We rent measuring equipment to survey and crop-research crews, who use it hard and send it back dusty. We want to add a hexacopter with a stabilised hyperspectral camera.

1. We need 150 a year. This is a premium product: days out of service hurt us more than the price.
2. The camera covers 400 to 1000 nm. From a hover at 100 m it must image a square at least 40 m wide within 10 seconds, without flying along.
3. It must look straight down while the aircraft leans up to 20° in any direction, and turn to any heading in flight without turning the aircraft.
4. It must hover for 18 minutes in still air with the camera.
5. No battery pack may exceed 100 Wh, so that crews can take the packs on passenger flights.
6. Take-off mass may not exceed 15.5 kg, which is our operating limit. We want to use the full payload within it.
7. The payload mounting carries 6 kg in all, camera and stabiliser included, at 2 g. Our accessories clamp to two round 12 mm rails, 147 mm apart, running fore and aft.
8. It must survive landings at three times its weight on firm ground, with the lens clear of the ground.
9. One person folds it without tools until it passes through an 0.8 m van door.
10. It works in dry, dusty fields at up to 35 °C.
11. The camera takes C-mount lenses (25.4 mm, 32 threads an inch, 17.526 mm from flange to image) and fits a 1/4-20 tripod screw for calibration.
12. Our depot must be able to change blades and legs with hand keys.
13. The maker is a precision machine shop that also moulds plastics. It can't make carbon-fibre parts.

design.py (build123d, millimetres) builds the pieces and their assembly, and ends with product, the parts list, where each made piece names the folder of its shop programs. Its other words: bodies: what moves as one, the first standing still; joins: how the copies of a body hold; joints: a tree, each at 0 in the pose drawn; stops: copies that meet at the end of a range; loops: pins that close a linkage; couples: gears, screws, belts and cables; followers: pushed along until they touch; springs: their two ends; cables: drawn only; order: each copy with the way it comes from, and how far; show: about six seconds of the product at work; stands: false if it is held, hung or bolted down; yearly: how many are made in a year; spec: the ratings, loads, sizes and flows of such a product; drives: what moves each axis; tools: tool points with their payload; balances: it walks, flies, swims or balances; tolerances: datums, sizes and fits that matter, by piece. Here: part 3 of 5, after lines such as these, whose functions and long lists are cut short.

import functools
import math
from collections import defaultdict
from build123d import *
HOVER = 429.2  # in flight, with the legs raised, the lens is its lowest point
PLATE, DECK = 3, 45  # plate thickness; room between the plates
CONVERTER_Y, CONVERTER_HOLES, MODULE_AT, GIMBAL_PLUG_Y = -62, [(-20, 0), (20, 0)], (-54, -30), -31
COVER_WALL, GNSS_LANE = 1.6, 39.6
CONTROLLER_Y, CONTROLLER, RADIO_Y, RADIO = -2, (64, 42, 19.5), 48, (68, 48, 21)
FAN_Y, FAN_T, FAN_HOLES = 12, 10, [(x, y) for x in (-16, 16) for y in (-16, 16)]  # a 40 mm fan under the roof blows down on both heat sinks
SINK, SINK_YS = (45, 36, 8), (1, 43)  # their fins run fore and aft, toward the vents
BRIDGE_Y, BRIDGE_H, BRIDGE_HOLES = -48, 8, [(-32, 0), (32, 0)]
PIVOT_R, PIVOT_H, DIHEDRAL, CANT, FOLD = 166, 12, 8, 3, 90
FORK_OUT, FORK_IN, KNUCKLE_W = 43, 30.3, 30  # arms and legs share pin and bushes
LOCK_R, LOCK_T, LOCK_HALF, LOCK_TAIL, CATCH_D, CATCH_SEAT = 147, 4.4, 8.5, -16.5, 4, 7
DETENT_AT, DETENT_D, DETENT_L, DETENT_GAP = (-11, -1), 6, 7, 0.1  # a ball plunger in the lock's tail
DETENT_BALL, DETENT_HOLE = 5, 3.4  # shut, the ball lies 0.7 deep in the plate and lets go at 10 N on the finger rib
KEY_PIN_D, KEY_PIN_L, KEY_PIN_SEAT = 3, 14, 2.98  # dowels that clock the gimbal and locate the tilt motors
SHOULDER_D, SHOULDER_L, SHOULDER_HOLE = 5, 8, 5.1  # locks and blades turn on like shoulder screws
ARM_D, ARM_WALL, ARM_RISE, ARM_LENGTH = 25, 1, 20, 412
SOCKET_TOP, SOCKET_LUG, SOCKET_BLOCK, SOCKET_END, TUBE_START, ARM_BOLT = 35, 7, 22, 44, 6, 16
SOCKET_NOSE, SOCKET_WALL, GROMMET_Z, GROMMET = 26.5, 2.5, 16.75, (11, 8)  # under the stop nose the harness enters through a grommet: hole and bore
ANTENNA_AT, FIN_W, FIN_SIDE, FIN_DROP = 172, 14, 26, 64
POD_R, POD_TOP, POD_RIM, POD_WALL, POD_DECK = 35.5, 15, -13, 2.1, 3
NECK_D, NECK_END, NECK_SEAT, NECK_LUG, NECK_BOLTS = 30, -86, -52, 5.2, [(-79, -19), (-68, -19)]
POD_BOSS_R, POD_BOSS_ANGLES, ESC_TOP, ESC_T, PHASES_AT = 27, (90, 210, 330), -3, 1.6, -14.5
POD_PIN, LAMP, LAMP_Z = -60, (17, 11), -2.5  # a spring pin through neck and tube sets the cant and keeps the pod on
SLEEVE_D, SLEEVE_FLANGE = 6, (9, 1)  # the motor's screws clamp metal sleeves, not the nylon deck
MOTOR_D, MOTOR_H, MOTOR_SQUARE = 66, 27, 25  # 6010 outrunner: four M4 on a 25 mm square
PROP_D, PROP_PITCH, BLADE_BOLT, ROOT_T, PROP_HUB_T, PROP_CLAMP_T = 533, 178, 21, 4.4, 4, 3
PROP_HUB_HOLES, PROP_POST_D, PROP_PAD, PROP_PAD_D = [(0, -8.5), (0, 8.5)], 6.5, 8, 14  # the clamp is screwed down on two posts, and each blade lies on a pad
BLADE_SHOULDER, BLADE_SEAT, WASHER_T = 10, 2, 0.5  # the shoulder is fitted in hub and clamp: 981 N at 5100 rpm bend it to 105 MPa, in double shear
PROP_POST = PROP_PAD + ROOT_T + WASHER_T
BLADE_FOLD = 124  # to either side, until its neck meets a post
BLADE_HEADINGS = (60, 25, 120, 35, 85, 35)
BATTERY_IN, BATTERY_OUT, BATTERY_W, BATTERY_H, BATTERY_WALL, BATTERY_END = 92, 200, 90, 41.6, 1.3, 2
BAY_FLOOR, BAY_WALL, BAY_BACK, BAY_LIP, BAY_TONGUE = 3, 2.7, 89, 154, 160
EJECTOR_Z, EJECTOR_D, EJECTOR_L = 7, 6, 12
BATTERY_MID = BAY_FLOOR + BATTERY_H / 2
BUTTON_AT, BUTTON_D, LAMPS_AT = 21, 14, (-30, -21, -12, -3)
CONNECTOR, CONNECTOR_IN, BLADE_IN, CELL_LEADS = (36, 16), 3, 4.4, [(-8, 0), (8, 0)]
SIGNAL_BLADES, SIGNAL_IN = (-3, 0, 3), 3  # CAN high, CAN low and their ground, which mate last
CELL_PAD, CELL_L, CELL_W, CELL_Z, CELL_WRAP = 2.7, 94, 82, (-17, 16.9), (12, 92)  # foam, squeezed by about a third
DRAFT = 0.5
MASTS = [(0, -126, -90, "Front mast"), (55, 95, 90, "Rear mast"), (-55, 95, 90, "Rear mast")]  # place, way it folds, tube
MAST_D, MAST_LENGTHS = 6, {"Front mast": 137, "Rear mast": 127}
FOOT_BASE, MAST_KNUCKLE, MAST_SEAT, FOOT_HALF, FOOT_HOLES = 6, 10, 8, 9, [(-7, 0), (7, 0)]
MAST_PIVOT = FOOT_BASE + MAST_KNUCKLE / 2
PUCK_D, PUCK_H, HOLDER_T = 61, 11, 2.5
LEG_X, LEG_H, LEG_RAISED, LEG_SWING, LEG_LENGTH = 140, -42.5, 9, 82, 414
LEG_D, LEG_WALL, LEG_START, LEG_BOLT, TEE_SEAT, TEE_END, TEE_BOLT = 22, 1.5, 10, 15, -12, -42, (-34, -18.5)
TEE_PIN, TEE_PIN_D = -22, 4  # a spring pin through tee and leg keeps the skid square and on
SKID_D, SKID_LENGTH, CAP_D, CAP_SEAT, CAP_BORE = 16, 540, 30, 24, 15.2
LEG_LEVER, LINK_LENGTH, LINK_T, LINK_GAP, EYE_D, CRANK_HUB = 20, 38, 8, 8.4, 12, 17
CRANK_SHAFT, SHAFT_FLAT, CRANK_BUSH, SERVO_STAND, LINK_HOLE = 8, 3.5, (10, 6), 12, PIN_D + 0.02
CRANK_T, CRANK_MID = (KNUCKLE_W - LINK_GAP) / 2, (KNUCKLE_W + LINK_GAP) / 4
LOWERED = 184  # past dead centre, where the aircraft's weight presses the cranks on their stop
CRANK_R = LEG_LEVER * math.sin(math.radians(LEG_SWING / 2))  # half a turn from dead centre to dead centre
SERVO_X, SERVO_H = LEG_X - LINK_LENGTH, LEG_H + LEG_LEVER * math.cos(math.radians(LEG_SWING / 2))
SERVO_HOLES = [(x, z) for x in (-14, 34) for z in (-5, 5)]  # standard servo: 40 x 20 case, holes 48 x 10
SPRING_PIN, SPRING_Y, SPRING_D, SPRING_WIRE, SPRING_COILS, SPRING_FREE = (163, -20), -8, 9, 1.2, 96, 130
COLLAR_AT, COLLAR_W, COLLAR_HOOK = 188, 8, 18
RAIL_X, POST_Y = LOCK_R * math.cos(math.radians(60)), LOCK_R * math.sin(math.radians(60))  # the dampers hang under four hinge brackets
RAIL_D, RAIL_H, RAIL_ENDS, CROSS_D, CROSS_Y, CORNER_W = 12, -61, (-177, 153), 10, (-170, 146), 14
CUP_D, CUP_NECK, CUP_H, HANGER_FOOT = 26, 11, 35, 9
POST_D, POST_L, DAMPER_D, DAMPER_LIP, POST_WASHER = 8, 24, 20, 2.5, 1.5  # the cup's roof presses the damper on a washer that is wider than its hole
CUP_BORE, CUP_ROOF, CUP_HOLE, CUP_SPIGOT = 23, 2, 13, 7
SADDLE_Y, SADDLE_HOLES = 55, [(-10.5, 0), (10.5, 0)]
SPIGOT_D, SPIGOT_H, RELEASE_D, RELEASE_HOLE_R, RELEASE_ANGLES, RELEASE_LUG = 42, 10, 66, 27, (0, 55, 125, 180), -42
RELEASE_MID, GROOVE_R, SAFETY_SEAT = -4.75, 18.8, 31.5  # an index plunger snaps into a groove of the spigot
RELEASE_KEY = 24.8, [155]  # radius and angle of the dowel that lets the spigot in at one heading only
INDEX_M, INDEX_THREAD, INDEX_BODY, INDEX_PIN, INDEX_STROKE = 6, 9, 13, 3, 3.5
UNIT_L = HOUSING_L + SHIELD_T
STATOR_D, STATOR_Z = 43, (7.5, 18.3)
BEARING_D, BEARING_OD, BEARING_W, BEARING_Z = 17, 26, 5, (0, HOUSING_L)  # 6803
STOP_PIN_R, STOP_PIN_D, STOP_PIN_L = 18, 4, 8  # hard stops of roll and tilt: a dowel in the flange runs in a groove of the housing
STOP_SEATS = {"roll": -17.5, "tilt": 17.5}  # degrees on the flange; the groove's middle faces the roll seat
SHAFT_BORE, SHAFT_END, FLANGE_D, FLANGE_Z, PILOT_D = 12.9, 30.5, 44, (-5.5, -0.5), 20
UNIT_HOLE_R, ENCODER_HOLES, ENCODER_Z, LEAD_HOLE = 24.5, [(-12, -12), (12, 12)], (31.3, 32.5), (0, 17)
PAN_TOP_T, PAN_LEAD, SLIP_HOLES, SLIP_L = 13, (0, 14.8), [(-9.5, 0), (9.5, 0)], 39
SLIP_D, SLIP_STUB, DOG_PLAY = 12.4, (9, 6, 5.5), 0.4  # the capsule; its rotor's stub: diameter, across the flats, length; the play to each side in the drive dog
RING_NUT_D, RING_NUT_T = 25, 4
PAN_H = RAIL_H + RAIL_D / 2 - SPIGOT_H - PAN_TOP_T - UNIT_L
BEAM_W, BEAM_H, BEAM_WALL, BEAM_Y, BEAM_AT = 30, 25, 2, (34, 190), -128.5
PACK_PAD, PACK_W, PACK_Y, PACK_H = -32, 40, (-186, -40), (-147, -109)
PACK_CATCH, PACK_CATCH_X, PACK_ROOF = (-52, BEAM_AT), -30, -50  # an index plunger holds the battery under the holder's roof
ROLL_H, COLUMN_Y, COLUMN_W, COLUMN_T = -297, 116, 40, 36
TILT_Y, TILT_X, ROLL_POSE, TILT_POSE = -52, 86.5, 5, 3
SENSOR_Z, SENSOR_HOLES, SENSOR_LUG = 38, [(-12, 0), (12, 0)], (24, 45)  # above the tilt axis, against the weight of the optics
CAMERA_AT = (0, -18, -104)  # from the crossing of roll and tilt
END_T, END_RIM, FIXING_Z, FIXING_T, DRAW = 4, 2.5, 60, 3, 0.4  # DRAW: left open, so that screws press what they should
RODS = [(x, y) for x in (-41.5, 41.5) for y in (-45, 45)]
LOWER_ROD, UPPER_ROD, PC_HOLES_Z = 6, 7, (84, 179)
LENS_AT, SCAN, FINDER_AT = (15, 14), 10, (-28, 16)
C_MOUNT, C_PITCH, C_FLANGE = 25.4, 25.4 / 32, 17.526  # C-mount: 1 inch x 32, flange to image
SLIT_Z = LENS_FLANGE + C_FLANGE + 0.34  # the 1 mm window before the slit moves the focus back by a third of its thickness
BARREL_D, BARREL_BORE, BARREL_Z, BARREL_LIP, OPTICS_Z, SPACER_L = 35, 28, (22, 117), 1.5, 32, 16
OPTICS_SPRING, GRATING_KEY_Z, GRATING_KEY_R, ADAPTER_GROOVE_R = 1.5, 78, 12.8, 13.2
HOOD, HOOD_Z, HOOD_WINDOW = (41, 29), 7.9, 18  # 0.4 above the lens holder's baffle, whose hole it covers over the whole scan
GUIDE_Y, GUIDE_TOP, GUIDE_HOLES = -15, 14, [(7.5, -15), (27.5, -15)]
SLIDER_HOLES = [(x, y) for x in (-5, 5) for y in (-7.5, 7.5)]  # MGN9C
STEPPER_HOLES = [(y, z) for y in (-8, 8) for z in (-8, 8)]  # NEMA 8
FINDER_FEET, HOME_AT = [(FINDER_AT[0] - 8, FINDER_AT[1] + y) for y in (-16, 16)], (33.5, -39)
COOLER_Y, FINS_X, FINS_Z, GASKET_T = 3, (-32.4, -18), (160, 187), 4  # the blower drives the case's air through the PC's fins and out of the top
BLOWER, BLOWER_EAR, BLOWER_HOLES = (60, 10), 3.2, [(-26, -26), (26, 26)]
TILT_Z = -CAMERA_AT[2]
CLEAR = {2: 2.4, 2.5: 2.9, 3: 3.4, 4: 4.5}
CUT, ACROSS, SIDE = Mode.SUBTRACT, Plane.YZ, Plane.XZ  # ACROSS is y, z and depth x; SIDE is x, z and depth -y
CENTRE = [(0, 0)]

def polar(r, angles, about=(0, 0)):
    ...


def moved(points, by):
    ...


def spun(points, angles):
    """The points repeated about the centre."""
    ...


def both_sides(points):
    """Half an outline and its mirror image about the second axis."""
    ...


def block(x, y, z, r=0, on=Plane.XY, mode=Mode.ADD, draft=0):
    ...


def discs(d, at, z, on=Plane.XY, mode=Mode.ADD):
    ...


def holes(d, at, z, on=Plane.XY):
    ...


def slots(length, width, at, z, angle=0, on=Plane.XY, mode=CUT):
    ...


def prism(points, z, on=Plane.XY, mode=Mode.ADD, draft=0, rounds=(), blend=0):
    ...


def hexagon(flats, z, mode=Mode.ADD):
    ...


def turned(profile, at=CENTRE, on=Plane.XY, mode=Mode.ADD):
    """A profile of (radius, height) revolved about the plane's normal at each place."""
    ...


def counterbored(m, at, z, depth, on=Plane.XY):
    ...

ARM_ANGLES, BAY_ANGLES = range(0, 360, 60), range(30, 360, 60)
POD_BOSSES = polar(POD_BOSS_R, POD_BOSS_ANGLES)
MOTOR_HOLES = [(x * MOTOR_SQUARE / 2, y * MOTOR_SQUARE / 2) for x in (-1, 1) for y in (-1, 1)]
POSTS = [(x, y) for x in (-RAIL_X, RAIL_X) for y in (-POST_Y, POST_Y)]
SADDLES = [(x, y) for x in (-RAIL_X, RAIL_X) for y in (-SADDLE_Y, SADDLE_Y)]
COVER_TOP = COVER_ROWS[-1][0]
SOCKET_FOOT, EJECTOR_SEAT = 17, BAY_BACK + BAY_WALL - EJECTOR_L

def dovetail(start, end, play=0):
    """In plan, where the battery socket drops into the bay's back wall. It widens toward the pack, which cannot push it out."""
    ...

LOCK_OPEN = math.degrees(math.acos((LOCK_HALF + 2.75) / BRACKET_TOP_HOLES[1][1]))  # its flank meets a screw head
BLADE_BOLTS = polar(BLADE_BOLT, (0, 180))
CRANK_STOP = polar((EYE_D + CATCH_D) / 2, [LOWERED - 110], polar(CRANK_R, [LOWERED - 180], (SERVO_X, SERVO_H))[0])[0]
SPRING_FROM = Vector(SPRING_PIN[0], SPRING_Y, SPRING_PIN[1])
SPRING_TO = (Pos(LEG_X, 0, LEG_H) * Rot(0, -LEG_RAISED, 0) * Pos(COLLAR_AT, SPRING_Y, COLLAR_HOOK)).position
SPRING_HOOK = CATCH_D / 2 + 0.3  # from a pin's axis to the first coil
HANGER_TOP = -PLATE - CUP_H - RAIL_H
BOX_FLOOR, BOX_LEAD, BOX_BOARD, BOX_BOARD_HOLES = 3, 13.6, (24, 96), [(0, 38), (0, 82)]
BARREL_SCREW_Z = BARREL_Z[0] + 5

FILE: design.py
def make_detent_case():
    """From its mouth, whose lip keeps the ball in."""
    r, room = DETENT_D / 2, DETENT_BALL / 2 + 0.03
    with BuildPart() as part:
        turned([(room - 0.2, 0), (r, 0), (r, DETENT_L - 0.3), (r - 0.3, DETENT_L), (0, DETENT_L), (0, DETENT_BALL), (room, DETENT_BALL), (room, 0.4)])
    return part.part


def make_detent_ball():
    with BuildPart() as part:
        Sphere(DETENT_BALL / 2)
    return part.part


def make_index_sleeve():
    """From the shoulder of its thread."""
    with BuildPart() as part:
        hexagon(8, (0, INDEX_BODY))
        discs(INDEX_M, CENTRE, (-INDEX_THREAD, 0))
        holes(INDEX_PIN + 0.06, CENTRE, (-INDEX_THREAD, INDEX_BODY))
        holes(5, CENTRE, (1, 4 + INDEX_STROKE))
    return part.part


def make_index_pin():
    """Pin, spring collar and pull knob."""
    r, tip = INDEX_PIN / 2, -INDEX_THREAD - INDEX_STROKE
    with BuildPart() as part:
        turned([(0, tip), (r - 0.3, tip), (r, tip + 0.3), (r, 2), (2.4, 2), (2.4, 4), (r, 4), (r, INDEX_BODY), (3.8, INDEX_BODY), (3.8, INDEX_BODY + 4),
                (6, INDEX_BODY + 6), (6, INDEX_BODY + 9, 1.5), (0, INDEX_BODY + 9)])
    return part.part


def make_ejector():
    """From the floor of its seat; drawn with its pin pressed in by the pack."""
    r, tip = EJECTOR_D / 2, BATTERY_IN - EJECTOR_SEAT
    with BuildPart() as part:
        turned([(0, 0), (r - 0.3, 0), (r, 0.3), (r, EJECTOR_L), (1.5, EJECTOR_L), (1.5, tip), (0, tip)])
    return part.part


def make_nut(m, flats, height):
    with BuildPart() as part:
        hexagon(flats, (0, min(0.8 * m, height)))
        if height > 0.8 * m:
            discs(0.92 * flats, CENTRE, (0.8 * m, height))
        holes(m, CENTRE, (0, height))
    return part.part


def make_clinch_nut():
    with BuildPart() as part:
        turned([(1.5, -0.9), (2.1, -0.9), (2.1, 0), (3.15, 0), (3.15, 1.5), (1.5, 1.5)])
    return part.part

def make_clip():
    with BuildPart() as part:
        discs(11, CENTRE, (0, 0.7))
        holes(5, CENTRE, (0, 0.7))
        prism([(0, -2), (6, -3.4), (6, 3.4), (0, 2)], (0, 0.7), mode=CUT)
    return part.part


def make_shoulder_screw(d, length, m, thread):
    head = d / 2 + 1.5 if m < 4 else 5
    with BuildPart() as part:
        turned([(0, 3), (head - 0.3, 3), (head, 2.7), (head, 0), (d / 2, 0), (d / 2, -length), (m / 2, -length), (m / 2, -length - thread), (0, -length - thread)])
        hexagon(2.5, (1.2, 3), CUT)
    return part.part


def make_knurled_screw(m, length, head, height):
    with BuildPart() as part:
        prism([p for a in range(0, 360, 20) for p in polar(head / 2, [a]) + polar(head / 2 - 0.6, [a + 10])], (0, height))
        discs(m, CENTRE, (-length, 0))
    return part.part


def make_thumb_screw():
    """DIN 464 M3 x 14, from under its collar."""
    with BuildPart() as part:
        add(Pos(0, 0, 5) * make_knurled_screw(3, 19, 12, 2.5))
        discs(6, CENTRE, (0, 5))
    return part.part


def make_spacer(length, stud=0):
    with BuildPart() as part:
        hexagon(5.5, (0, length))
        holes(3, CENTRE, (length, length - 8))
        if stud:
            discs(3, CENTRE, (-stud, 0))
    return part.part


def make_clamp_lever(stud):
    with BuildPart() as part:
        turned([(0, -stud), (2, -stud), (2, 0), (4.6, 0), (4.6, 12, 1.5), (0, 12)])
        prism([(0, 6), (24, 9, 1.5), (24, 13, 1.5), (0, 11.5)], 6, SIDE)
    return part.part


def make_module(x, y, z, r=2):
    """A closed electronic unit with a bevelled lid."""
    with BuildPart() as part:
        block(x, y, (0, z), r)
        chamfer(part.faces().sort_by(Axis.Z)[-1].edges(), min(1, r / 2))
    return part.part


def make_converter():
    with BuildPart() as part:
        add(make_module(56, 40, 14))
        holes(3, CONVERTER_HOLES, (0, 8))
    return part.part


def make_plug(board_half, grip, cups, width, height, pins):
    """A keyed two-pole plug, mated: one side is bevelled. Its leads leave the solder cups along +x."""
    section = lambda y, z: [(-y, height - z), (y - 2, height - z), (y, height - z + 2), (y, z - 2), (y - 2, z), (-y, z)]
    with BuildPart() as part:
        prism(section(width / 2, height), (0, board_half), ACROSS)
        prism(section(width / 2 - 0.2, height - 0.2), (board_half, board_half + grip), ACROSS)
        discs(height / 2, [(y, height / 2) for y in (-pins[1], pins[1])], (board_half + grip, board_half + grip + cups), ACROSS)
    return part.part


def make_heat_sink():
    width, length, height = SINK
    with BuildPart() as part:
        block(width, length, (0, 1.5))
        for x in range(-22, 23, 4):
            block((x - 0.5, x + 0.5), length, (0, height))
    return part.part


def make_motor_stator():
    """Foot, bearing tube and 24 wound teeth."""
    with BuildPart() as part:
        turned([(4, 0), (22, 0), (22, 6), (12, 6), (12, 8), (18, 8), (18, 18), (9, 18), (9, 22), (4, 22)])
        for angle in range(0, 360, 15):
            prism(spun([(17, -1.7), (30, -3.3), (30, 3.3), (17, 1.7)], [angle]), (7, 19))
        holes(4, MOTOR_HOLES, (0, 6))
    return part.part


def make_motor_rotor():
    """The vented bell with its magnets and shaft."""
    r = MOTOR_D / 2
    with BuildPart() as part:
        turned([(0, 1), (3.97, 1), (3.97, 22.3), (12, 22.3), (12, 21), (r - 2.4, 20.5), (r - 2.4, 2.5), (r - 0.5, 2.5), (r, 3), (r, 21.5), (r - 2.5, 24), (14, 25.5),
                (13, MOTOR_H), (3.98, MOTOR_H), (3.98, MOTOR_H + 3), (0, MOTOR_H + 3)])
        for angle in ARM_ANGLES:
            prism(spun([(16, -4.5, 2), (27, -10, 2), (27, 10, 2), (16, 4.5, 2)], [angle]), (20, MOTOR_H), mode=CUT)
        holes(3, PROP_HUB_HOLES, (MOTOR_H, MOTOR_H - 4.5))
    return part.part


def make_speed_controller():
    """The power stage lies under the board, on a finned heat sink over the cover's vents."""
    under = ESC_TOP - ESC_T
    with BuildPart() as part:
        discs(62, CENTRE, (under, ESC_TOP))
        block(31, 30, (under - 1.4, under))
        for x in range(-15, 16, 3):
            block((x - 0.5, x + 0.5), 30, (under - 4.8, under))
        block((-12, 4), 16, (ESC_TOP, ESC_TOP + 2), 1)
        discs(8, [(20, -3), (20, 7)], (ESC_TOP, ESC_TOP + 10))
        block((-17, -12), 14, (ESC_TOP, ESC_TOP + 6))
        holes(3.2, POD_BOSSES, (under, ESC_TOP))
    return part.part


def make_lamp():
    with BuildPart() as part:
        slots(*LAMP, CENTRE, (0, 4), mode=Mode.ADD)
        fillet(part.faces().sort_by(Axis.Z)[-1].edges(), 1)
    return part.part


def make_cell_stack():
    """Six pouch cells in series."""
    with BuildPart() as part:
        block((0, CELL_L), 80, 32, 2)
        for layer in range(6):
            low = CELL_Z[0] + layer * 5.7
            block((1, CELL_L - 1), CELL_W, (low, low + 5.4), 2)
    return part.part


def make_battery_gauge():
    """The gauge board with its button and four lamps; x = 0 is the case's inner face."""
    with BuildPart() as part:
        block(76, 28, (-1.6, 0), 2, ACROSS)
        discs(BUTTON_D - 1, [(BUTTON_AT, 0)], (0, BATTERY_END - 0.4), ACROSS)
        slots(8.4, 2.2, [(y, 0) for y in LAMPS_AT], (0, BATTERY_END - 0.2), 90, ACROSS, Mode.ADD)
    return part.part


def make_battery_socket():
    """In the bay's frame: it drops into the notch of the back wall."""
    face = BATTERY_IN - 0.1
    with BuildPart() as part:
        block((BAY_BACK - 5, BAY_BACK), 34, (SOCKET_FOOT, DECK))
        prism(dovetail(BAY_BACK, face), (SOCKET_FOOT, DECK))
        for y, _ in CELL_LEADS:
            block((face, BATTERY_IN + BLADE_IN), (y - 0.5, y + 0.5), (BATTERY_MID - 4, BATTERY_MID + 4))
        for y in SIGNAL_BLADES:
            block((face, BATTERY_IN + SIGNAL_IN), (y - 0.3, y + 0.3), (BATTERY_MID - 2, BATTERY_MID + 2))
    return part.part


def make_battery_connector():
    """The protection board lies behind the lid; its connector stands in the window, with a slot for each blade."""
    with BuildPart() as part:
        block(CONNECTOR[0] - 0.3, CONNECTOR[1] - 0.3, (-BATTERY_END, CONNECTOR_IN), 2, ACROSS)
        block(72, 28, (0, 1.6), 2, ACROSS)
        for y, _ in CELL_LEADS:
            block((-BATTERY_END, BLADE_IN + 0.3 - BATTERY_END), (y - 0.5, y + 0.5), 9, mode=CUT)
        for y in SIGNAL_BLADES:
            block((-BATTERY_END, SIGNAL_IN + 0.3 - BATTERY_END), (y - 0.3, y + 0.3), 5, mode=CUT)
    return part.part


def make_cell_pad():
    with BuildPart() as part:
        block(80, 33, (0, CELL_PAD), 2, ACROSS)
        holes(3.6, CELL_LEADS, (0, CELL_PAD), ACROSS)
    return part.part


def make_cell_wrap():
    """In the case's frame: it beds the stack on all four sides, with a gap on top for the gauge's ribbon. Drawn as squeezed."""
    start, end = CELL_WRAP
    with BuildPart() as part:
        block(BATTERY_W - 2 * BATTERY_WALL, BATTERY_H - 2 * BATTERY_WALL, (0, end), 1.9, ACROSS, draft=DRAFT)
        block((0, start), BATTERY_W, BATTERY_H, mode=CUT)
        block(CELL_W, CELL_Z, (0, end), on=ACROSS, mode=CUT)
        block((0, end), 6, (0, BATTERY_H), mode=CUT)
    return part.part


def make_cable_bush(d, bore, length=4):
    """From under its collar; for a hole of size d, in which it is 0.2 tight."""
    with BuildPart() as part:
        turned([(bore / 2, 0.8), (d / 2 + 0.6, 0.8), (d / 2 + 0.6, 0), (d / 2 + 0.1, 0), (d / 2 + 0.1, -length), (bore / 2, -length)])
    return part.part


def make_arm_grommet():
    """From the wall's rear face, z toward the hub. Both lips are rounded; it is 0.2 tight in its hole."""
    r, bore, back = GROMMET[0] / 2 + 0.1, GROMMET[1] / 2, -SOCKET_WALL - 1.2
    with BuildPart() as part:
        turned([(bore, 2, 1.8), (r + 1, 2, 0.7), (r + 1, 0), (r, 0), (r, -SOCKET_WALL), (r + 0.6, -SOCKET_WALL), (r - 0.2, back), (bore, back, 1)])
    return part.part


def make_puck():
    with BuildPart() as part:
        turned([(0, 0), (PUCK_D / 2, 0), (PUCK_D / 2, PUCK_H - 3, 5), (0, PUCK_H)])
    return part.part


def make_antenna():
    with BuildPart() as part:
        block(15, 17, (-28, 0), 3)
        discs(6, CENTRE, (0, 11))
    return part.part


SERVO_TOP, SERVO_TIP = 10, SERVO_STAND + FORK_OUT


def make_servo_case():
    """From the flange's face, z toward the output."""
    with BuildPart() as part:
        block((-10, 30), 20, (-28, SERVO_TOP), 3.2)
        block((-17.5, 37.5), 19, (-2.5, 0), 1.5)
        holes(CLEAR[4], SERVO_HOLES, (-2.5, 0))
        holes(6, CENTRE, (0, SERVO_TOP))
    return part.part


def make_servo_output():
    """The 25-tooth spline with the flatted shaft that is sold to go on it; the teeth are left off."""
    r = CRANK_SHAFT / 2 - 0.015
    with BuildPart() as part:
        turned([(0, 0.05), (2.95, 0.05), (2.95, SERVO_TOP + 0.3), (r, SERVO_TOP + 0.3), (r, SERVO_TIP - 0.8), (r - 0.8, SERVO_TIP), (0, SERVO_TIP)])
        block(CRANK_SHAFT, (-CRANK_SHAFT, -SHAFT_FLAT), (SERVO_STAND + CRANK_BUSH[1], SERVO_TIP), mode=CUT)
    return part.part


def make_damper():
    """From the plate's underside: a grommet whose long end bears the load in compression, and whose lip takes the rebound."""
    inner, groove, top, roof = POST_D / 2, CUP_HOLE / 2 + 0.1, DAMPER_LIP - CUP_NECK, -CUP_NECK - CUP_ROOF
    with BuildPart() as part:
        turned([(inner, top), (7, top), (8, -CUP_NECK), (groove, -CUP_NECK), (groove, roof), (DAMPER_D / 2, roof), (DAMPER_D / 2, -POST_L), (inner, -POST_L)])
    return part.part


def make_gimbal_stator():
    with BuildPart() as part:
        turned([(19.6, STATOR_Z[0]), (STATOR_D / 2 - 0.02, STATOR_Z[0]), (STATOR_D / 2 - 0.02, STATOR_Z[1]), (19.6, STATOR_Z[1])])
        for angle in range(0, 360, 30):
            prism(spun([(13, -2.6), (20, -4), (20, 4), (13, 2.6)], [angle]), STATOR_Z)
    return part.part


def make_gimbal_rotor():
    """Its hub is also the spacer between the bearings' inner rings."""
    front, bore = BEARING_Z[0] + BEARING_W, BEARING_D / 2 + 0.02
    with BuildPart() as part:
        turned([(bore, front), (9.9, front), (9.9, STATOR_Z[0]), (12.5, STATOR_Z[0]), (12.5, STATOR_Z[1]), (9.9, STATOR_Z[1]), (9.9, BEARING_Z[1]), (bore, BEARING_Z[1])])
    return part.part


def make_encoder_board():
    with BuildPart() as part:
        discs(41, CENTRE, ENCODER_Z)
        discs(4, ENCODER_HOLES, (UNIT_L + 1, ENCODER_Z[0]))
        block(7, (-18, -11), (ENCODER_Z[1], ENCODER_Z[1] + 1.2))
        holes(14, CENTRE, ENCODER_Z)
        holes(2.2, ENCODER_HOLES, (UNIT_L, ENCODER_Z[1]))
    return part.part


def make_slip_ring_case():
    with BuildPart() as part:
        turned([(0, 2), (12, 2), (12, 0), (SLIP_D / 2, 0), (SLIP_D / 2, -SLIP_L), (2.55, -SLIP_L), (2.55, 9 - SLIP_L), (0, 9 - SLIP_L)])
        holes(CLEAR[2], SLIP_HOLES, (0, 2))
    return part.part


def make_slip_ring_rotor():
    (d, flats, length), inside, end = SLIP_STUB, 8.95 - SLIP_L, -SLIP_L - 0.5
    with BuildPart() as part:
        turned([(0, inside), (2.5, inside), (2.5, end), (d / 2, end), (d / 2, end - length), (0, end - length)])
        block(flats, d, (end - length, inside), mode=Mode.INTERSECT)
    return part.part


def make_gimbal_battery():
    """In the hub's frame, with grip grooves and a button on each side."""
    top, (front, back) = PACK_H[1], PACK_Y
    with BuildPart() as part:
        block(PACK_W, PACK_Y, PACK_H, 5.4)
        for x in ((PACK_W / 2 - 0.8, PACK_W / 2), (-PACK_W / 2, 0.8 - PACK_W / 2)):
            slots(14, 3, [(y, top - 11) for y in range(front + 42, front + 106, 9)], x, 90, ACROSS)
            holes(13, [(front + 22, top - 11)], x, ACROSS)
            block((front + 9, front + 10.5), PACK_H, x, on=ACROSS, mode=CUT)
        holes(INDEX_PIN + 0.2, [PACK_CATCH], (-PACK_W / 2, 3 - PACK_W / 2), ACROSS)
        block(5.2, (BEAM_AT - 5.1, BEAM_AT + 5.1), (-back, 10 - back), on=SIDE, mode=CUT)
    return part.part


def make_pack_plug():
    """An XT30 plug, from the battery's back; its sleeve leads the wires through holder and hub."""
    with BuildPart() as part:
        prism(both_sides([(2.5, -5), (2.5, 3.5), (1, 5)]), (-9, 0))
        turned([(0, 0), (3.48, 0), (3.48, 19), (3, 19), (3, 3), (0, 3)])
    return part.part


def make_controller_board():
    with BuildPart() as part:
        block(34, BOX_BOARD, (6, 7.6), 2)
        discs(5, BOX_BOARD_HOLES, (0, 6))
        block(14, (53, 67), (7.6, 9.6))
        for y in ((BOX_BOARD[0], BOX_BOARD[0] + 6), (BOX_BOARD[1] - 6, BOX_BOARD[1])):
            block(26, y, (7.6, 13.6))
        holes(2.7, BOX_BOARD_HOLES, (0, 7.6))
    return part.part


def make_gimbal_sensor():
    with BuildPart() as part:
        block(36, 32, (0, 20), 4)
        counterbored(3, SENSOR_HOLES, (20, 0), 16)
    return part.part


def make_lens():
    """From the C-mount's flange."""
    with BuildPart() as part:
        turned([(0, 4), (C_MOUNT / 2, 4), (C_MOUNT / 2, 0), (17, 0), (18.5, -2), (18.5, -11), (17.5, -11), (17.5, -13), (20, -14), (20, -23), (19, -24), (16, -24), (13, -20), (0, -21.5)])
    return part.part


def make_optic(length, bulge):
    """A mounted lens group or prism."""
    r = BARREL_BORE / 2 - 0.03
    with BuildPart() as part:
        turned([(0, 2 - bulge), (11.5, 2), (11.5, 0), (r, 0), (r, length), (11.5, length), (11.5, length - 2), (0, length - 2 + bulge)])
    return part.part


def make_grating():
    """A keyway in its cell marks the direction of dispersion."""
    with BuildPart() as part:
        add(make_optic(22, 0))
        block((GRATING_KEY_R, BARREL_BORE), 3.1, (0, 22), mode=CUT)
    return part.part


def make_slit():
    """The 30 micrometre slit is drawn wider."""
    with BuildPart() as part:
        discs(16, CENTRE, (-0.2, 0))
        block(0.3, 9.6, (-0.2, 0), mode=CUT)
    return part.part


def make_detector():
    with BuildPart() as part:
        discs(32, CENTRE, (0, 8))
        block(44, 44, (8, 38), 3)
        holes(C_MOUNT, CENTRE, (0, 6))
        block(14, 12, (6, C_FLANGE), mode=CUT)
    return part.part


def make_guide_rail():
    with BuildPart() as part:
        block((-5, 40), (GUIDE_Y - 4.5, GUIDE_Y + 4.5), (END_T, END_T + 6.5))
        holes(4, GUIDE_HOLES, (END_T, END_T + 6.5))
    return part.part


def make_guide_slider():
    with BuildPart() as part:
        block(29, 20, (END_T + 2, GUIDE_TOP))
        block(29, 9.06, (END_T, END_T + 6.55), mode=CUT)
        holes(3, SLIDER_HOLES, (GUIDE_TOP, GUIDE_TOP - 3.2))
    return part.part


def make_stepper_case():
    with BuildPart() as part:
        block(20, 20, (-26, 0), 1.5)
        discs(15, CENTRE, (0, 1.5))
        holes(4.06, CENTRE, (-20, 1.5))
        holes(2, STEPPER_HOLES, (0, -3.5))
    return part.part


def make_stepper_screw():
    with BuildPart() as part:
        discs(4, CENTRE, (-19.95, 45))
    return part.part


def make_screw_nut():
    with BuildPart() as part:
        turned([(2.03, -12), (5.5, -12), (5.5, -10), (4.02, -10), (4.02, 4), (2.03, 4)])
    return part.part


def make_home_switch():
    with BuildPart() as part:
        block(6, 6, (0, 9), 1)
        holes(2, CENTRE, (0, 6))
    return part.part


def make_finder_camera():
    """In the camera's frame, on two legs."""
    x, y = FINDER_AT
    with BuildPart() as part:
        block((x - 13, x + 13), (y - 19, y + 19), (20, 28), 3)
        discs(15, [FINDER_AT], (3, 20))
        discs(5, FINDER_FEET, (END_T, 20))
        holes(2, FINDER_FEET, (END_T, END_T + 6))
    return part.part


PC_HOLES = [(y, z) for y in (RODS[0][1], RODS[1][1]) for z in PC_HOLES_Z]
PC_FACE, BLOWER_AT, SPREADER = RODS[0][0] + UPPER_ROD / 2, (COOLER_Y, FINS_Z[0] - BLOWER[0] / 2), (5.6, 10)


def make_pc_board():
    """A 102 mm board on four spacers, with four USB ports. The processor's spreader plate leads to a shrouded stack of fins. x = 0 is the rods' face."""
    mid, fins, wide = sum(PC_HOLES_Z) / 2, tuple(x - PC_FACE for x in FINS_X), (COOLER_Y - BLOWER[0] / 2, COOLER_Y + BLOWER[0] / 2)
    with BuildPart() as part:
        block(102, (mid - 51, mid + 51), (4, 5.6), 3, ACROSS)
        discs(5, PC_HOLES, (0, 4), ACROSS)
        block(wide, (FINS_Z[0] - BLOWER[0], FINS_Z[0]), SPREADER, on=ACROSS)
        block(fins, wide, FINS_Z)
        for y in range(-28, 29, 2):
            block((fins[0] + 2, fins[1] - 0.6), (COOLER_Y + y - 0.8, COOLER_Y + y + 0.8), FINS_Z, mode=CUT)
        block((-51, -36), (TILT_Z + 19, TILT_Z + 51), (5.6, 20.5), on=ACROSS)
        for x, z in ((x, z) for x in (9.3, 16.8) for z in (TILT_Z + 27, TILT_Z + 43)):
            block((x - 2.6, x + 2.6), (-51, -42), (z - 6.3, z + 6.3), mode=CUT)
        holes(2.8, PC_HOLES, (0, 5.6), ACROSS)
        holes(2, moved(BLOWER_HOLES, BLOWER_AT), SPREADER, ACROSS)
    return part.part


def make_blower():
    """It draws in at its face and blows out along +y."""
    size, thick = BLOWER
    with BuildPart() as part:
        prism(both_sides([(size / 2, -size / 2, 4), (size / 2, size / 2)]), (0, thick))
        holes(50, CENTRE, (0.8, thick - 0.8))
        block((-size / 2 + 1, 22), (0, size / 2), (0.8, thick - 0.8), mode=CUT)
        holes(38, CENTRE, (0.8, thick))
        discs(20, CENTRE, (0, thick - 2))
        for angle in range(0, 360, 20):
            prism(spun([(16, -0.4), (23, 2), (23, 2.8), (16, 0.4)], [angle]), (0, thick - 2))
        counterbored(2, BLOWER_HOLES, (thick, 0), thick - BLOWER_EAR)
    return part.part


def make_gasket():
    """Drawn as squeezed."""
    with BuildPart() as part:
        block(FINS_X[1] - FINS_X[0] + 2, BLOWER[0] + 1, (0, GASKET_T))
        block(FINS_X[1] - FINS_X[0] - 3, BLOWER[0] - 3, (0, GASKET_T), mode=CUT)
    return part.part


def make_fan():
    with BuildPart() as part:
        block(40, 40, (0, FAN_T), 3)
        holes(38, CENTRE, (0, FAN_T))
        discs(18, CENTRE, (0, 9))
        for angle in range(0, 360, 72):
            prism(spun([(8, -3), (19.3, -2), (19.3, 5), (8, 2)], [angle]), (1, 3))
        holes(CLEAR[3], FAN_HOLES, (0, FAN_T))
    return part.part


def make_panel_socket(d, height, reach):
    """With its right-angle plug, whose lead leaves along +x; an M8 thread below the panel."""
    with BuildPart() as part:
        turned([(0, height), (d / 2 + 0.5, height, 1), (d / 2 + 0.5, 1.5), (5.5, 1.5), (5.5, 0), (4, 0), (4, -10), (0, -10)])
        turned([(0, 0), (d / 2 - 0.3, 0), (d / 2 - 1.2, reach), (0, reach)], [(0, height - d / 2)], ACROSS)
    return part.part


# Where everything stands, in the order in which it is put together

UP, DOWN, OUT, IN, REAR, FRONT = (0, 0, 1), (0, 0, -1), (1, 0, 0), (-1, 0, 0), (0, 1, 0), (0, -1, 0)
HERE, HUB = Location(), Pos(0, 0, HOVER)
ARMS = dict(zip(("left", "rear left", "rear right", "right", "front right", "front left"), ARM_ANGLES))
SIDE_FOLD = 85  # a side arm's pod comes to lie on the lowered leg's tee
places, bodies = defaultdict(list), defaultdict(list, hub=[])
joins, joints, stops, drives, loops, couples, followers, springs, cables = [], [], [], [], [], [], [], [], []


def facing(at, way, across=None):
    """A place whose z points along way."""
    return Plane(origin=at, x_dir=across, z_dir=way).location


def point(frame, at=(0, 0, 0)):
    return [round(v, 3) for v in (frame * Pos(*at)).position]


def heading(frame, way):
    return [round(v, 6) for v in ((frame * Pos(*way)).position - frame.position).normalized()]


class Bench:
    """A group that is built aside. Pieces are placed in its current frame and belong to its current body."""

    def __init__(self, name, frame, body):
        self.name, self.frame, self.body, self.steps = name, frame, body, []

    def on(self, frame, body=None):
        self.frame, self.body = frame, body or self.body

    def lay(self, piece, place=HERE, body=None):
        places[piece].append(self.frame * place)
        name = f"{piece}-{len(places[piece])}"
        bodies[body or self.body].append(name)
        return name

    def step(self, names, way, travel, **more):
        self.steps.append({"put": names, "from": heading(self.frame, way), "travel": travel, **more} if self.steps else {"put": names})

    def put(self, piece, place=HERE, way=UP, travel=60, body=None, **joined):
        name = self.lay(piece, place, body)
        self.step([name], way, travel)
        joins.extend([name, other, how] for how, other in joined.items())
        return name

    def bring(self, names, moves):
        """The moves, (way, length), lead out from their place."""
        self.steps.append({"put": names, "path": [[round(v * length, 3) for v in heading(self.frame, way)] for way, length in moves]})

    def push_in(self, piece, place, host, *moves):
        """A bush that is brought along a hollow and pressed into its wall."""
        name = self.lay(piece, place)
        self.bring([name], moves)
        joins.append([name, host, "press"])

    def each(self, piece, spots, way=UP, travel=40, comes=None):
        """Screws, nuts and the like, their z along way, from which most of them come."""
        names = [self.lay(piece, facing(at, way)) for at in spots]
        self.step(names, comes or way, travel)
        return names

    def fit(self, group, way, travel, **more):
        self.steps.append({"group": group.name, "steps": group.steps})
        self.step(["@" + group.name], way, travel, **more)


def level(points, z):
    return [(x, y, z) for x, y in points]


def hinge(name, on, moves, frame, axis, **more):
    joints.append({"name": name, "type": "hinge", "on": on, "moves": moves, "at": point(frame), "axis": heading(frame, axis), **more})


def stop(joint, at, first, second):
    stops.append({"joint": joint, "at": at, "between": [first, second]})


def plunger(bench, name, pieces, place, stroke, lift=0):
    """A bought case and the ball or pin that its spring pushes out, along -z."""
    case, tip = bench.lay(pieces[0], place), bench.lay(pieces[1], place * Pos(0, 0, lift), name)
    frame = bench.frame * place
    joints.append({"name": name, "type": "slide", "on": bench.body, "moves": name, "at": point(frame), "axis": heading(frame, UP), "range": [0, stroke]})
    stop(name, stroke, tip, case)
    return case, tip


def fit_index(bench, name, at, *moves):
    """Gives how far its pin is pushed back, and which way, as a piece slides in past it."""
    way = moves[0][0]
    sleeve, pin = plunger(bench, name, ("Index sleeve", "Index pin"), facing(at, way), INDEX_STROKE)
    bench.bring([sleeve, pin], moves)
    stop(name, 0, pin, sleeve)
    return {pin: [INDEX_STROKE * v for v in heading(bench.frame, way)]}


def cable(d, *runs, bend=None, finish="black rubber"):
    """Each run is (body, frame, corners). A corner (x, y, z, radius if it has its own) is rounded as far as its two legs leave room."""
    corners = [(body, Vector(*point(frame, at[:3]))) for body, frame, points in runs for at in points]
    radii = [at[3] if len(at) > 3 else bend or 5 * d for _, _, points in runs for at in points]
    legs = [b[1] - a[1] for a, b in zip(corners, corners[1:])]
    turns = [0] + [math.tan(math.radians(a.get_angle(b)) / 2) for a, b in zip(legs, legs[1:])] + [0]
    room = [leg.length / max(turns[k] * radii[k] + turns[k + 1] * radii[k + 1], 1e-6) for k, leg in enumerate(legs)]
    spots = [(*corners[0], legs[0])]
    for k, (body, at) in enumerate(corners[1:-1], 1):
        reach = turns[k] * radii[k] * min(1, room[k - 1], room[k])
        spots += [(body, at - legs[k - 1].normalized() * reach, legs[k - 1]), (body, at + legs[k].normalized() * reach, legs[k])]
    spots.append((*corners[-1], legs[-1]))
    kept = spots[:1] + [b for a, b in zip(spots, spots[1:-1]) if min((b[1] - a[1]).length, (b[1] - spots[-1][1]).length) > 0.5] + spots[-1:]
    cables.append({"d": d, "finish": finish, "through": [[body, [round(v, 2) for v in at], [round(v, 4) for v in way.normalized()]] for body, at, way in kept]})


def pin_through(bench, pivot, body):
    """The pivot pin and its clip, through a fork across y."""
    bench.on(pivot, body)
    bench.put("Pivot pin", facing((0, FORK_OUT / 2, 0), REAR), REAR)
    bench.put("Pin clip", facing((0, -FORK_OUT / 2 - 0.85, 0), REAR, UP), DOWN, 30)


def bushes_into(bench, knuckle):
    for s in (-1, 1):
        bench.put("Pivot bush", facing((0, 0, 0), (0, s, 0)), (0, s, 0), 30, press=knuckle)


def arm_frames(angle):
    root = HUB * Rot(0, 0, angle)
    arm = root * Pos(PIVOT_R, 0, PIVOT_H) * Rot(0, -DIHEDRAL, 0)
    return root, arm, arm * Pos(ARM_LENGTH, 0, ARM_RISE) * Rot(CANT * (-1) ** (angle // 60), 0, 0)


def build_rotor(name, angle):
    """Pod, motor, speed controller and propeller."""
    index, colour, pod_frame = angle // 60, "Red" if "front" in name else "Black", arm_frames(angle)[2]
    spin, motor = f"{name} rotor", Pos(0, 0, POD_TOP)
    turn = motor * Rot(0, 0, BLADE_HEADINGS[index] - angle)
    bench = Bench(f"{name} pod", pod_frame, f"{name} arm")
    pod = bench.put(f"{colour} pod")
    sleeves = bench.each("Deck sleeve", level(MOTOR_HOLES, POD_TOP), DOWN)
    joins.extend([sleeve, pod, "press"] for sleeve in sleeves)
    unit = [bench.lay("Motor stator", motor), bench.lay("Motor bell", turn, spin)]
    bench.step(unit, UP, 60)
    bench.each("Button screw M4x10", level(MOTOR_HOLES, POD_TOP - POD_DECK - SLEEVE_FLANGE[1]), DOWN, 60)
    bench.put("Pod lamp", facing((POD_R - 3.5, 0, LAMP_Z), OUT, UP), OUT, 20, glue=pod)
    bench.put("Speed controller", way=DOWN)
    bench.put(f"{colour} pod cover", way=DOWN)
    bench.each("Tapping screw", level(POD_BOSSES, ESC_TOP - ESC_T - 2), DOWN)
    bench.on(pod_frame * turn * Pos(0, 0, MOTOR_H), spin)
    hub = bench.put("Propeller hub")
    for number, side in enumerate((0, 180), 1):
        fold, root = f"{name} blade {number}", Rot(0, 0, side) * Pos(BLADE_BOLT, 0, PROP_PAD + ROOT_T / 2)
        wing = bench.put("Right blade" if index % 2 else "Left blade", root, body=fold)
        washer = bench.put("Wave washer", root * Pos(0, 0, ROOT_T / 2))
        hinge(fold, spin, fold, bench.frame * root, UP, range=[-BLADE_FOLD, BLADE_FOLD], holds_by=[washer, wing])
        for end in (-BLADE_FOLD, BLADE_FOLD):
            stop(fold, end, wing, hub)
    bench.put("Propeller clamp", Pos(0, 0, PROP_POST))
    bench.each("Blade screw", level(BLADE_BOLTS, PROP_PAD - BLADE_SEAT + BLADE_SHOULDER))
    bench.each("Screw M3x20", level(PROP_HUB_HOLES, PROP_POST + PROP_CLAMP_T))
    hinge(spin, f"{name} arm", spin, pod_frame * motor, DOWN if index % 2 else UP)
    drives.append({"joint": spin, "by": unit, "rated": 0.7, "peak": 1.25, "speed": 30600})
    return bench, pod


def build_arm(name, angle):
    root, arm, pod_frame = arm_frames(angle)
    bench = Bench(f"{name} arm", arm, f"{name} arm")
    socket = bench.put("Arm socket")
    bushes_into(bench, socket)
    bench.put("Catch pin", Pos(0, 0, SOCKET_TOP - CATCH_SEAT), press=socket)
    bench.put("Arm grommet", facing((TUBE_START - SOCKET_WALL, 0, GROMMET_Z), IN), IN, 30, press=socket)
    tube_copy = bench.put("Mirrored arm tube" if angle % 120 else "Arm tube", facing((TUBE_START, 0, ARM_RISE), OUT, DOWN), OUT, glue=socket)
    bench.each("Button screw M3x35", [(ARM_BOLT, KNUCKLE_W / 2, ARM_RISE)], REAR, 50)
    bench.each("Lock nut M3", [(ARM_BOLT, -KNUCKLE_W / 2, ARM_RISE)], FRONT)
    if angle % 180 == 0:
        bench.on(arm * facing((ANTENNA_AT, 0, ARM_RISE), OUT, REAR))
        holder = bench.put("Antenna holder", travel=220, clamp=tube_copy)
        bench.each("Screw M3x16", [(-20, -5.5, 0)], FRONT)
        bench.each("Lock nut M3", [(-20, 5.5, 0)], REAR)
        bench.put("Antenna", facing((FIN_SIDE, -FIN_DROP, 0), REAR, OUT), FRONT, 30, glue=holder)
    rotor, pod = build_rotor(name, angle)
    bench.on(pod_frame)
    bench.fit(rotor, OUT, 320)
    bench.put("Pod pin", facing((POD_PIN, -NECK_D / 2, 0), REAR), REAR, press=pod)
    joins.append([pod, tube_copy, "clamp"])
    bench.each("Flanged screw", [(x, NECK_LUG, z) for x, z in NECK_BOLTS], REAR)
    bench.each("Flanged nut", [(x, -NECK_LUG, z) for x, z in NECK_BOLTS], FRONT)
    bench.on(root, "hub")
    bench.put("Hinge bracket")  # its fork is led on by the socket's rounded top
    pin_through(bench, root * Pos(PIVOT_R, 0, PIVOT_H), "hub")
    return bench


def fit_lock(bench, name, angle, stop_screw):
    root, arm, _ = arm_frames(angle)
    number, lock, fold = angle // 60 + 1, f"{name} lock", f"{name} fold"
    bench.on(root * Pos(LOCK_R, 0, DECK + PLATE), "hub")
    group, detent, seated = Bench(lock, bench.frame, lock), f"{name} detent", math.sqrt(DETENT_BALL ** 2 - DETENT_HOLE ** 2) / 2 - DETENT_GAP
    lever = group.put("Arm lock")
    case, ball = plunger(group, detent, ("Detent case", "Detent ball"), Pos(*DETENT_AT, DETENT_GAP), DETENT_BALL / 2 - seated, seated)
    group.step([case, ball], DOWN, 20)
    joins.append([case, lever, "press"])
    stop(detent, 0, ball, "Upper plate-1")
    followers.append({"joint": detent, "between": [ball, "Upper plate-1"], "toward": -1})
    bench.fit(group, UP, 60)
    bench.put("Wave washer", Pos(0, 0, LOCK_T))
    bench.put("Shoulder screw", Pos(0, 0, SHOULDER_L - PLATE))
    hinge(lock, "hub", lock, bench.frame, UP, range=[0, LOCK_OPEN], holds_by=[ball, "Upper plate-1"])
    beside_leg = angle % 180 == 0
    hinge(fold, "hub", f"{name} arm", arm, REAR, range=[0, SIDE_FOLD if beside_leg else FOLD], holds_by=[lever, f"Catch pin-{number}"],
          after={lock: LOCK_OPEN, **({f"{name} servo": LOWERED} if beside_leg else {})})
    stop(lock, 0, lever, f"Catch pin-{number}")
    stop(lock, LOCK_OPEN, lever, stop_screw)
    stop(fold, 0, f"Arm socket-{number}", f"Hinge bracket-{number}")
    if beside_leg:
        stop(fold, SIDE_FOLD, f"Black pod cover-{number}", f"Skid tee-{angle // 180 + 1}")
    else:
        stop(fold, FOLD, f"Arm socket-{number}", "Lower plate-1")

def build_leg(name, angle):
    """Retract unit, leg and skid."""
    root = HUB * Rot(0, 0, angle)
    leg, servo = root * Pos(LEG_X, 0, LEG_H) * Rot(0, -LEG_RAISED, 0), root * Pos(SERVO_X, 0, SERVO_H)
    leg_body, crank_body, link_body = f"{name} leg", f"{name} crank", f"{name} link"

    skid = Bench(f"{name} skid", leg * Pos(LEG_LENGTH, 0, 0), leg_body)
    tee = skid.put("Skid tee")
    skid_tube = skid.put("Skid tube", facing((0, -SKID_LENGTH / 2, 0), REAR), REAR, 320, glue=tee)
    for s in (-1, 1):
        skid.put("Skid cap", facing((0, s * SKID_LENGTH / 2, 0), (0, s, 0)), (0, s, 0), press=skid_tube)

    linkage = Bench(f"{name} linkage", leg, leg_body)
    holder = linkage.put("Leg holder")
    bushes_into(linkage, holder)
    leg_tube = linkage.put("Leg tube", facing((LEG_START, 0, 0), OUT, REAR), OUT, glue=holder)
    linkage.each("Button screw M3x35", [(LEG_BOLT, 0, 14)], UP, 50)
    linkage.each("Lock nut M3", [(LEG_BOLT, 0, -14)], DOWN)
    linkage.put("Spring collar", facing((COLLAR_AT, 0, 0), OUT, REAR), OUT, 240, clamp=leg_tube)
    linkage.each("Screw M3x12", [(COLLAR_AT, -6, -17.5)], FRONT)
    linkage.each("Spring screw", [(COLLAR_AT, -13, COLLAR_HOOK)], FRONT)
    linkage.fit(skid, OUT, 60)
    linkage.put("Tee pin", facing((LEG_LENGTH + TEE_PIN, -13, 0), REAR), REAR, 40, press=tee)
    joins.append([tee, leg_tube, "clamp"])
    linkage.put("Clamp lever M4x16", facing((LEG_LENGTH + TEE_BOLT[0], NECK_LUG, TEE_BOLT[1]), REAR, (1, 0, -0.4)), REAR)
    linkage.put("Lock nut M4", facing((LEG_LENGTH + TEE_BOLT[0], -NECK_LUG, TEE_BOLT[1]), FRONT, UP), FRONT, 40)
    linkage.on(servo)
    linkage.put("Retract link", facing((-CRANK_R, -LINK_T / 2, 0), REAR, OUT), IN, body=link_body)
    linkage.put("Link pin", facing((LINK_LENGTH - CRANK_R, KNUCKLE_W / 2, 0), FRONT), FRONT, 40, press=holder)
    linkage.on(servo, crank_body)
    crank_pin = linkage.put("Link pin", facing((-CRANK_R, KNUCKLE_W / 2, 0), FRONT), FRONT, 40)
    cranks = [linkage.put("Servo crank", facing((0, s * CRANK_MID + CRANK_T / 2, 0), FRONT, IN), (0, s, 0), press=crank_pin) for s in (-1, 1)]

    bench = Bench(f"{name} retract", root, "hub")
    base = bench.put("Retract base")
    for s in (-1, 1):
        bench.put("Crank bush", facing((SERVO_X, s * (FORK_OUT / 2 - CRANK_BUSH[1]), SERVO_H), (0, s, 0)), (0, s, 0), 30, press=base)
    crank_stop = bench.put("Cross pin", facing((CRANK_STOP[0], -20, CRANK_STOP[1]), REAR), FRONT, press=base)
    bench.fit(linkage, DOWN, 120)
    pin_through(bench, root * Pos(LEG_X, 0, LEG_H), "hub")
    bench.on(servo)
    flange = facing((0, FORK_OUT / 2 + SERVO_STAND, 0), FRONT, OUT)
    bench.each("Servo spacer", [(x, FORK_OUT / 2, z) for x, z in SERVO_HOLES], REAR)
    unit = [bench.lay("Servo case", flange), bench.lay("Servo output", flange, crank_body)]
    bench.step(unit, REAR, 80)
    bench.each("Button screw M4x20", [(x, FORK_OUT / 2 + SERVO_STAND + 2.5, z) for x, z in SERVO_HOLES], REAR)
    bench.on(servo, crank_body)
    bench.each("Set screw M4x5", [(0, s * CRANK_MID, -SHAFT_FLAT - 5) for s in (-1, 1)], DOWN)
    bench.on(root, "hub")
    bench.put("Cross pin", facing((SPRING_PIN[0], -20, SPRING_PIN[1]), REAR), FRONT, press=base)
    along = (SPRING_TO - SPRING_FROM).normalized()
    spring = bench.put("Leg spring", facing(SPRING_FROM + along * SPRING_HOOK, along), (1, 0, 1), 60)
    springs.append({"copy": spring, "from": ["hub", point(root, SPRING_FROM + along * SPRING_HOOK)], "to": [leg_body, point(root, SPRING_TO - along * SPRING_HOOK)]})

    hinge(f"{name} servo", "hub", crank_body, servo, FRONT, range=[0, LOWERED], lifted=True)
    stop(f"{name} servo", LOWERED, cranks[0], crank_stop)
    hinge(f"{name} link", crank_body, link_body, servo * Pos(-CRANK_R, 0, 0), REAR)
    hinge(f"{name} leg", "hub", leg_body, leg, REAR)
    loops.append({"between": [link_body, leg_body], "at": point(servo, (LINK_LENGTH - CRANK_R, 0, 0)), "axis": heading(servo, REAR)})
    drives.append({"joint": f"{name} servo", "by": unit, "rated": 1.1, "peak": 3.4, "speed": 60})
    return bench


def build_deck():
    """The upper plate with masts and flight electronics."""
    top = HUB * Pos(0, 0, DECK + PLATE)
    bench = Bench("upper deck", top, "hub")
    plate = bench.put("Upper plate", Pos(0, 0, -PLATE))
    bridge = bench.put("Sensor bridge", Pos(0, BRIDGE_Y, 0))
    bench.each("Sunk screw M3x10", level(moved(BRIDGE_HOLES, (0, BRIDGE_Y)), -PLATE), DOWN)
    for x in (-15, 15):
        bench.put("Inertial unit", Pos(x, BRIDGE_Y, BRIDGE_H), glue=bridge)
    for piece, y, size, sink_y in zip(("Flight controller", "Radio unit"), (CONTROLLER_Y, RADIO_Y), (CONTROLLER, RADIO), SINK_YS):
        box = bench.put(piece, Pos(0, y, 0), glue=plate)  # electronic boxes and GNSS pucks sit on adhesive foam tape
        bench.put("Heat sink", Pos(0, sink_y, size[2]), glue=box)
    bench.put("Power module", Pos(*MODULE_AT), glue=plate)
    for number, (x, y, way, mast_tube) in enumerate(MASTS, 1):
        frame, mast = top * Pos(x, y, 0) * Rot(0, 0, way), f"mast {number}"
        bench.on(frame, "hub")
        foot = bench.put("Mast foot")
        bench.each("Sunk screw M3x8", level(FOOT_HOLES, -PLATE), DOWN)
        bench.on(frame * Pos(0, 0, MAST_PIVOT), mast)
        knuckle = bench.put("Mast knuckle")
        bench.put("Thumb screw", facing((0, -MAST_KNUCKLE / 2, 0), FRONT), FRONT, 30, body="hub")
        rod = bench.put(mast_tube, Pos(0, 0, MAST_SEAT), glue=knuckle)
        holder = bench.put("Puck holder", Pos(0, 0, MAST_SEAT + MAST_LENGTHS[mast_tube]), glue=rod)
        bench.put("GNSS puck", Pos(0, 0, MAST_SEAT + MAST_LENGTHS[mast_tube] + HOLDER_T), glue=holder)
        hinge(mast, "hub", mast, bench.frame, REAR, range=[0, 90], holds_by=[foot, knuckle])
        stop(mast, 0, knuckle, foot)
        stop(mast, 90, knuckle, foot)
    return bench


def build_cover():
    bench, under, spots = Bench("top cover", HUB * Pos(0, 0, DECK + PLATE), "hub"), COVER_TOP - COVER_WALL - FAN_T, moved(FAN_HOLES, (0, FAN_Y))
    bench.put("Top cover")
    bench.put("Fan", Pos(0, FAN_Y, under), DOWN)
    bench.each("Button screw M3x16", level(spots, COVER_TOP))
    bench.each("Lock nut M3", level(spots, under), DOWN)
    return bench


def build_battery(angle):
    bench = Bench(f"battery at {angle}", HUB * Rot(0, 0, angle) * Pos(BATTERY_IN + BATTERY_END, 0, BATTERY_MID), "hub")
    case = bench.put("Battery case")
    gauge = bench.put("Battery gauge", Pos(BATTERY_OUT - BATTERY_IN - 2 * BATTERY_END, 0, 0), IN, 130, glue=case)
    cells = bench.lay("Cell stack", Pos(CONNECTOR_IN + CELL_PAD, 0, 0))
    far_pad = bench.put("Cell pad", Pos(CONNECTOR_IN + CELL_PAD + CELL_L, 0, 0), IN, 130, glue=cells)
    bench.put("Cell wrap", way=IN, travel=130, glue=cells)
    bench.step([cells], IN, 130)
    near_pad = bench.put("Cell pad", Pos(CONNECTOR_IN, 0, 0), IN, glue=cells)
    connector = bench.put("Battery connector", way=IN, glue=near_pad)
    bench.put("Battery lid", way=IN, weld=case, glue=connector)
    joins.append([far_pad, gauge, "glue"])
    return bench, case


def build_rails():
    frame = HUB * Pos(0, 0, RAIL_H)
    bench = Bench("payload rails", frame * Pos(0, 0, RAIL_D / 2), "hub")
    plate = bench.put("Gimbal plate")
    ring = bench.put("Release ring", way=DOWN)
    bench.each("Button screw M3x10", level(polar(RELEASE_HOLE_R, RELEASE_ANGLES), PLATE))
    bench.put("Key pin", Pos(*polar(*RELEASE_KEY)[0], -KEY_PIN_L), DOWN, 30, press=ring)
    bench.put("Gimbal plug", Pos(0, GIMBAL_PLUG_Y, PLATE), glue=plate)
    bench.put("Clamp lever M4x16", facing((8.5, RELEASE_LUG, RELEASE_MID), OUT, (0, -1, -0.3)), OUT, 90)
    bench.on(frame)
    rails = {x: bench.put("Rail", facing((x, RAIL_ENDS[0], 0), REAR, IN), DOWN) for x in (-RAIL_X, RAIL_X)}
    for x, y in SADDLES:
        bench.put("Rail saddle", facing((x, y, 0), FRONT, OUT), DOWN)
        bench.each("Button screw M3x10", level(moved(SADDLE_HOLES, (x, y)), RAIL_D / 2 + PLATE))
    for x, y in POSTS:
        bench.put("Rail hanger", Pos(x, y, 0), (0, y, 0), 80)
    bench.each("Screw M4x25", level(POSTS, -HANGER_FOOT), DOWN)
    for y in CROSS_Y:
        cross = Bench("front cross tube" if y < 0 else "rear cross tube", frame * Pos(0, y, 0), "hub")
        cross_tube = cross.put("Cross tube", facing((CORNER_W / 2 + 1 - RAIL_X, 0, 0), OUT))
        for x in rails:
            corner = cross.put("Rail corner", facing((x, 0, 0), (0, -y, 0), (-x, 0, 0)), (x, 0, 0), 40, glue=cross_tube)
            joins.append([corner, rails[x], "glue"])
        bench.fit(cross, (0, y, 0), 50)
    return bench


def hang_rails(bench):
    """Four dampers, then the rails, whose hangers are pinned in the cups."""
    cups = []
    for number, (x, y) in enumerate(POSTS, 1):
        damper = Bench(f"damper {number}", HUB * Pos(x, y, -PLATE), "hub")
        cups.append(damper.put("Damper cup"))
        damper.put("Damper", way=DOWN, press=cups[-1])
        damper.put("Damper post")
        damper.put("Post washer", Pos(0, 0, -POST_L - POST_WASHER), DOWN)
        bench.fit(damper, DOWN, 60)
    bench.each("Button screw M4x35", level(POSTS, -PLATE - POST_L - POST_WASHER), DOWN, 60)
    bench.fit(build_rails(), DOWN, 80)
    for cup, (x, y) in zip(cups, POSTS):
        bench.put("Cup pin", facing((x, y - CUP_D / 2, RAIL_H + HANGER_TOP + CUP_SPIGOT / 2), REAR), (0, y, 0), 40, press=cup)


def build_motor_unit(name, fixed, turning, on, moves, stop_seat=None):
    """Housing, bearings, frameless motor, hollow shaft, shield and encoder; z points from the flange to the back. Without a stop pin it turns endlessly."""
    bench = Bench(f"{name} motor", fixed, on)
    shaft_place = fixed.inverse() * turning
    housing = bench.put("Motor housing")
    stator = bench.put("Gimbal stator", glue=housing)

    def bearing(z, way):
        bench.step([bench.lay("Bearing outer ring", Pos(0, 0, z)), bench.lay("Bearing inner ring", Pos(0, 0, z), moves)], way, 50)

    bench.put("Preload spring", Pos(0, 0, BEARING_Z[0] + BEARING_W), DOWN, 30)
    bearing(BEARING_Z[0], DOWN)
    shaft = bench.put("Motor shaft", shaft_place, DOWN, body=moves)
    if stop_seat:
        bench.put("Stop pin", shaft_place * Rot(0, 0, STOP_SEATS[stop_seat]) * Pos(STOP_PIN_R, 0, FLANGE_Z[0]), DOWN, 30, body=moves, press=shaft)
    rotor = bench.put("Gimbal rotor", shaft_place, body=moves, glue=shaft)
    shield = bench.put("End shield")
    bench.put("Cable bush", Pos(*LEAD_HOLE, UNIT_L + 1), press=shield)
    bearing(BEARING_Z[1], UP)
    nut = bench.put("Ring nut", shaft_place * Pos(0, 0, UNIT_L), body=moves)
    bench.put("Encoder magnet", shaft_place * Pos(0, 0, UNIT_L + RING_NUT_T), body=moves, glue=nut)
    bench.put("Encoder board")
    bench.each("Screw M2x10", level(ENCODER_HOLES, ENCODER_Z[1]))
    return bench, [stator, rotor], shaft


PAN = HUB * Pos(0, 0, PAN_H)
COLUMN = HUB * facing((0, COLUMN_Y, ROLL_H), REAR, IN)
ROLL = HUB * Pos(0, TILT_Y, ROLL_H) * Rot(0, ROLL_POSE, 0)
TILT = ROLL * Rot(TILT_POSE, 0, 0)
CAMERA = TILT * Pos(*CAMERA_AT)


def build_spectrograph():
    bench = Bench("spectrograph", CAMERA * Pos(*LENS_AT), "cradle")
    bench.put("Spectrograph barrel")
    z = BARREL_Z[1] - BARREL_LIP
    for piece, length in (("Optics spring", OPTICS_SPRING), ("Focusing lens", 14), ("Optics spacer", SPACER_L), ("Grating prism", 22), ("Optics spacer", SPACER_L), ("Collimator", 14)):
        z -= length
        if piece == "Grating prism":
            bench.each("Set screw M3x4", [(GRATING_KEY_R + 4, 0, GRATING_KEY_Z)], OUT)
        bench.put(piece, Pos(0, 0, z), DOWN, 120)
    adapter = bench.put("Slit adapter", way=DOWN)
    for s in (-1, 1):
        bench.each("Set screw M3x4", [(s * (ADAPTER_GROOVE_R + 4), 0, BARREL_SCREW_Z)], (s, 0, 0))
    bench.put("Slit", Pos(0, 0, SLIT_Z), DOWN, glue=adapter)
    hood = Bench("slit hood", bench.frame, "cradle")
    shell = hood.put("Slit hood", glue=adapter)
    hood.put("Slit window", Pos(0, 0, HOOD_Z + 1.2), glue=shell)
    bench.fit(hood, DOWN, 30)
    return bench
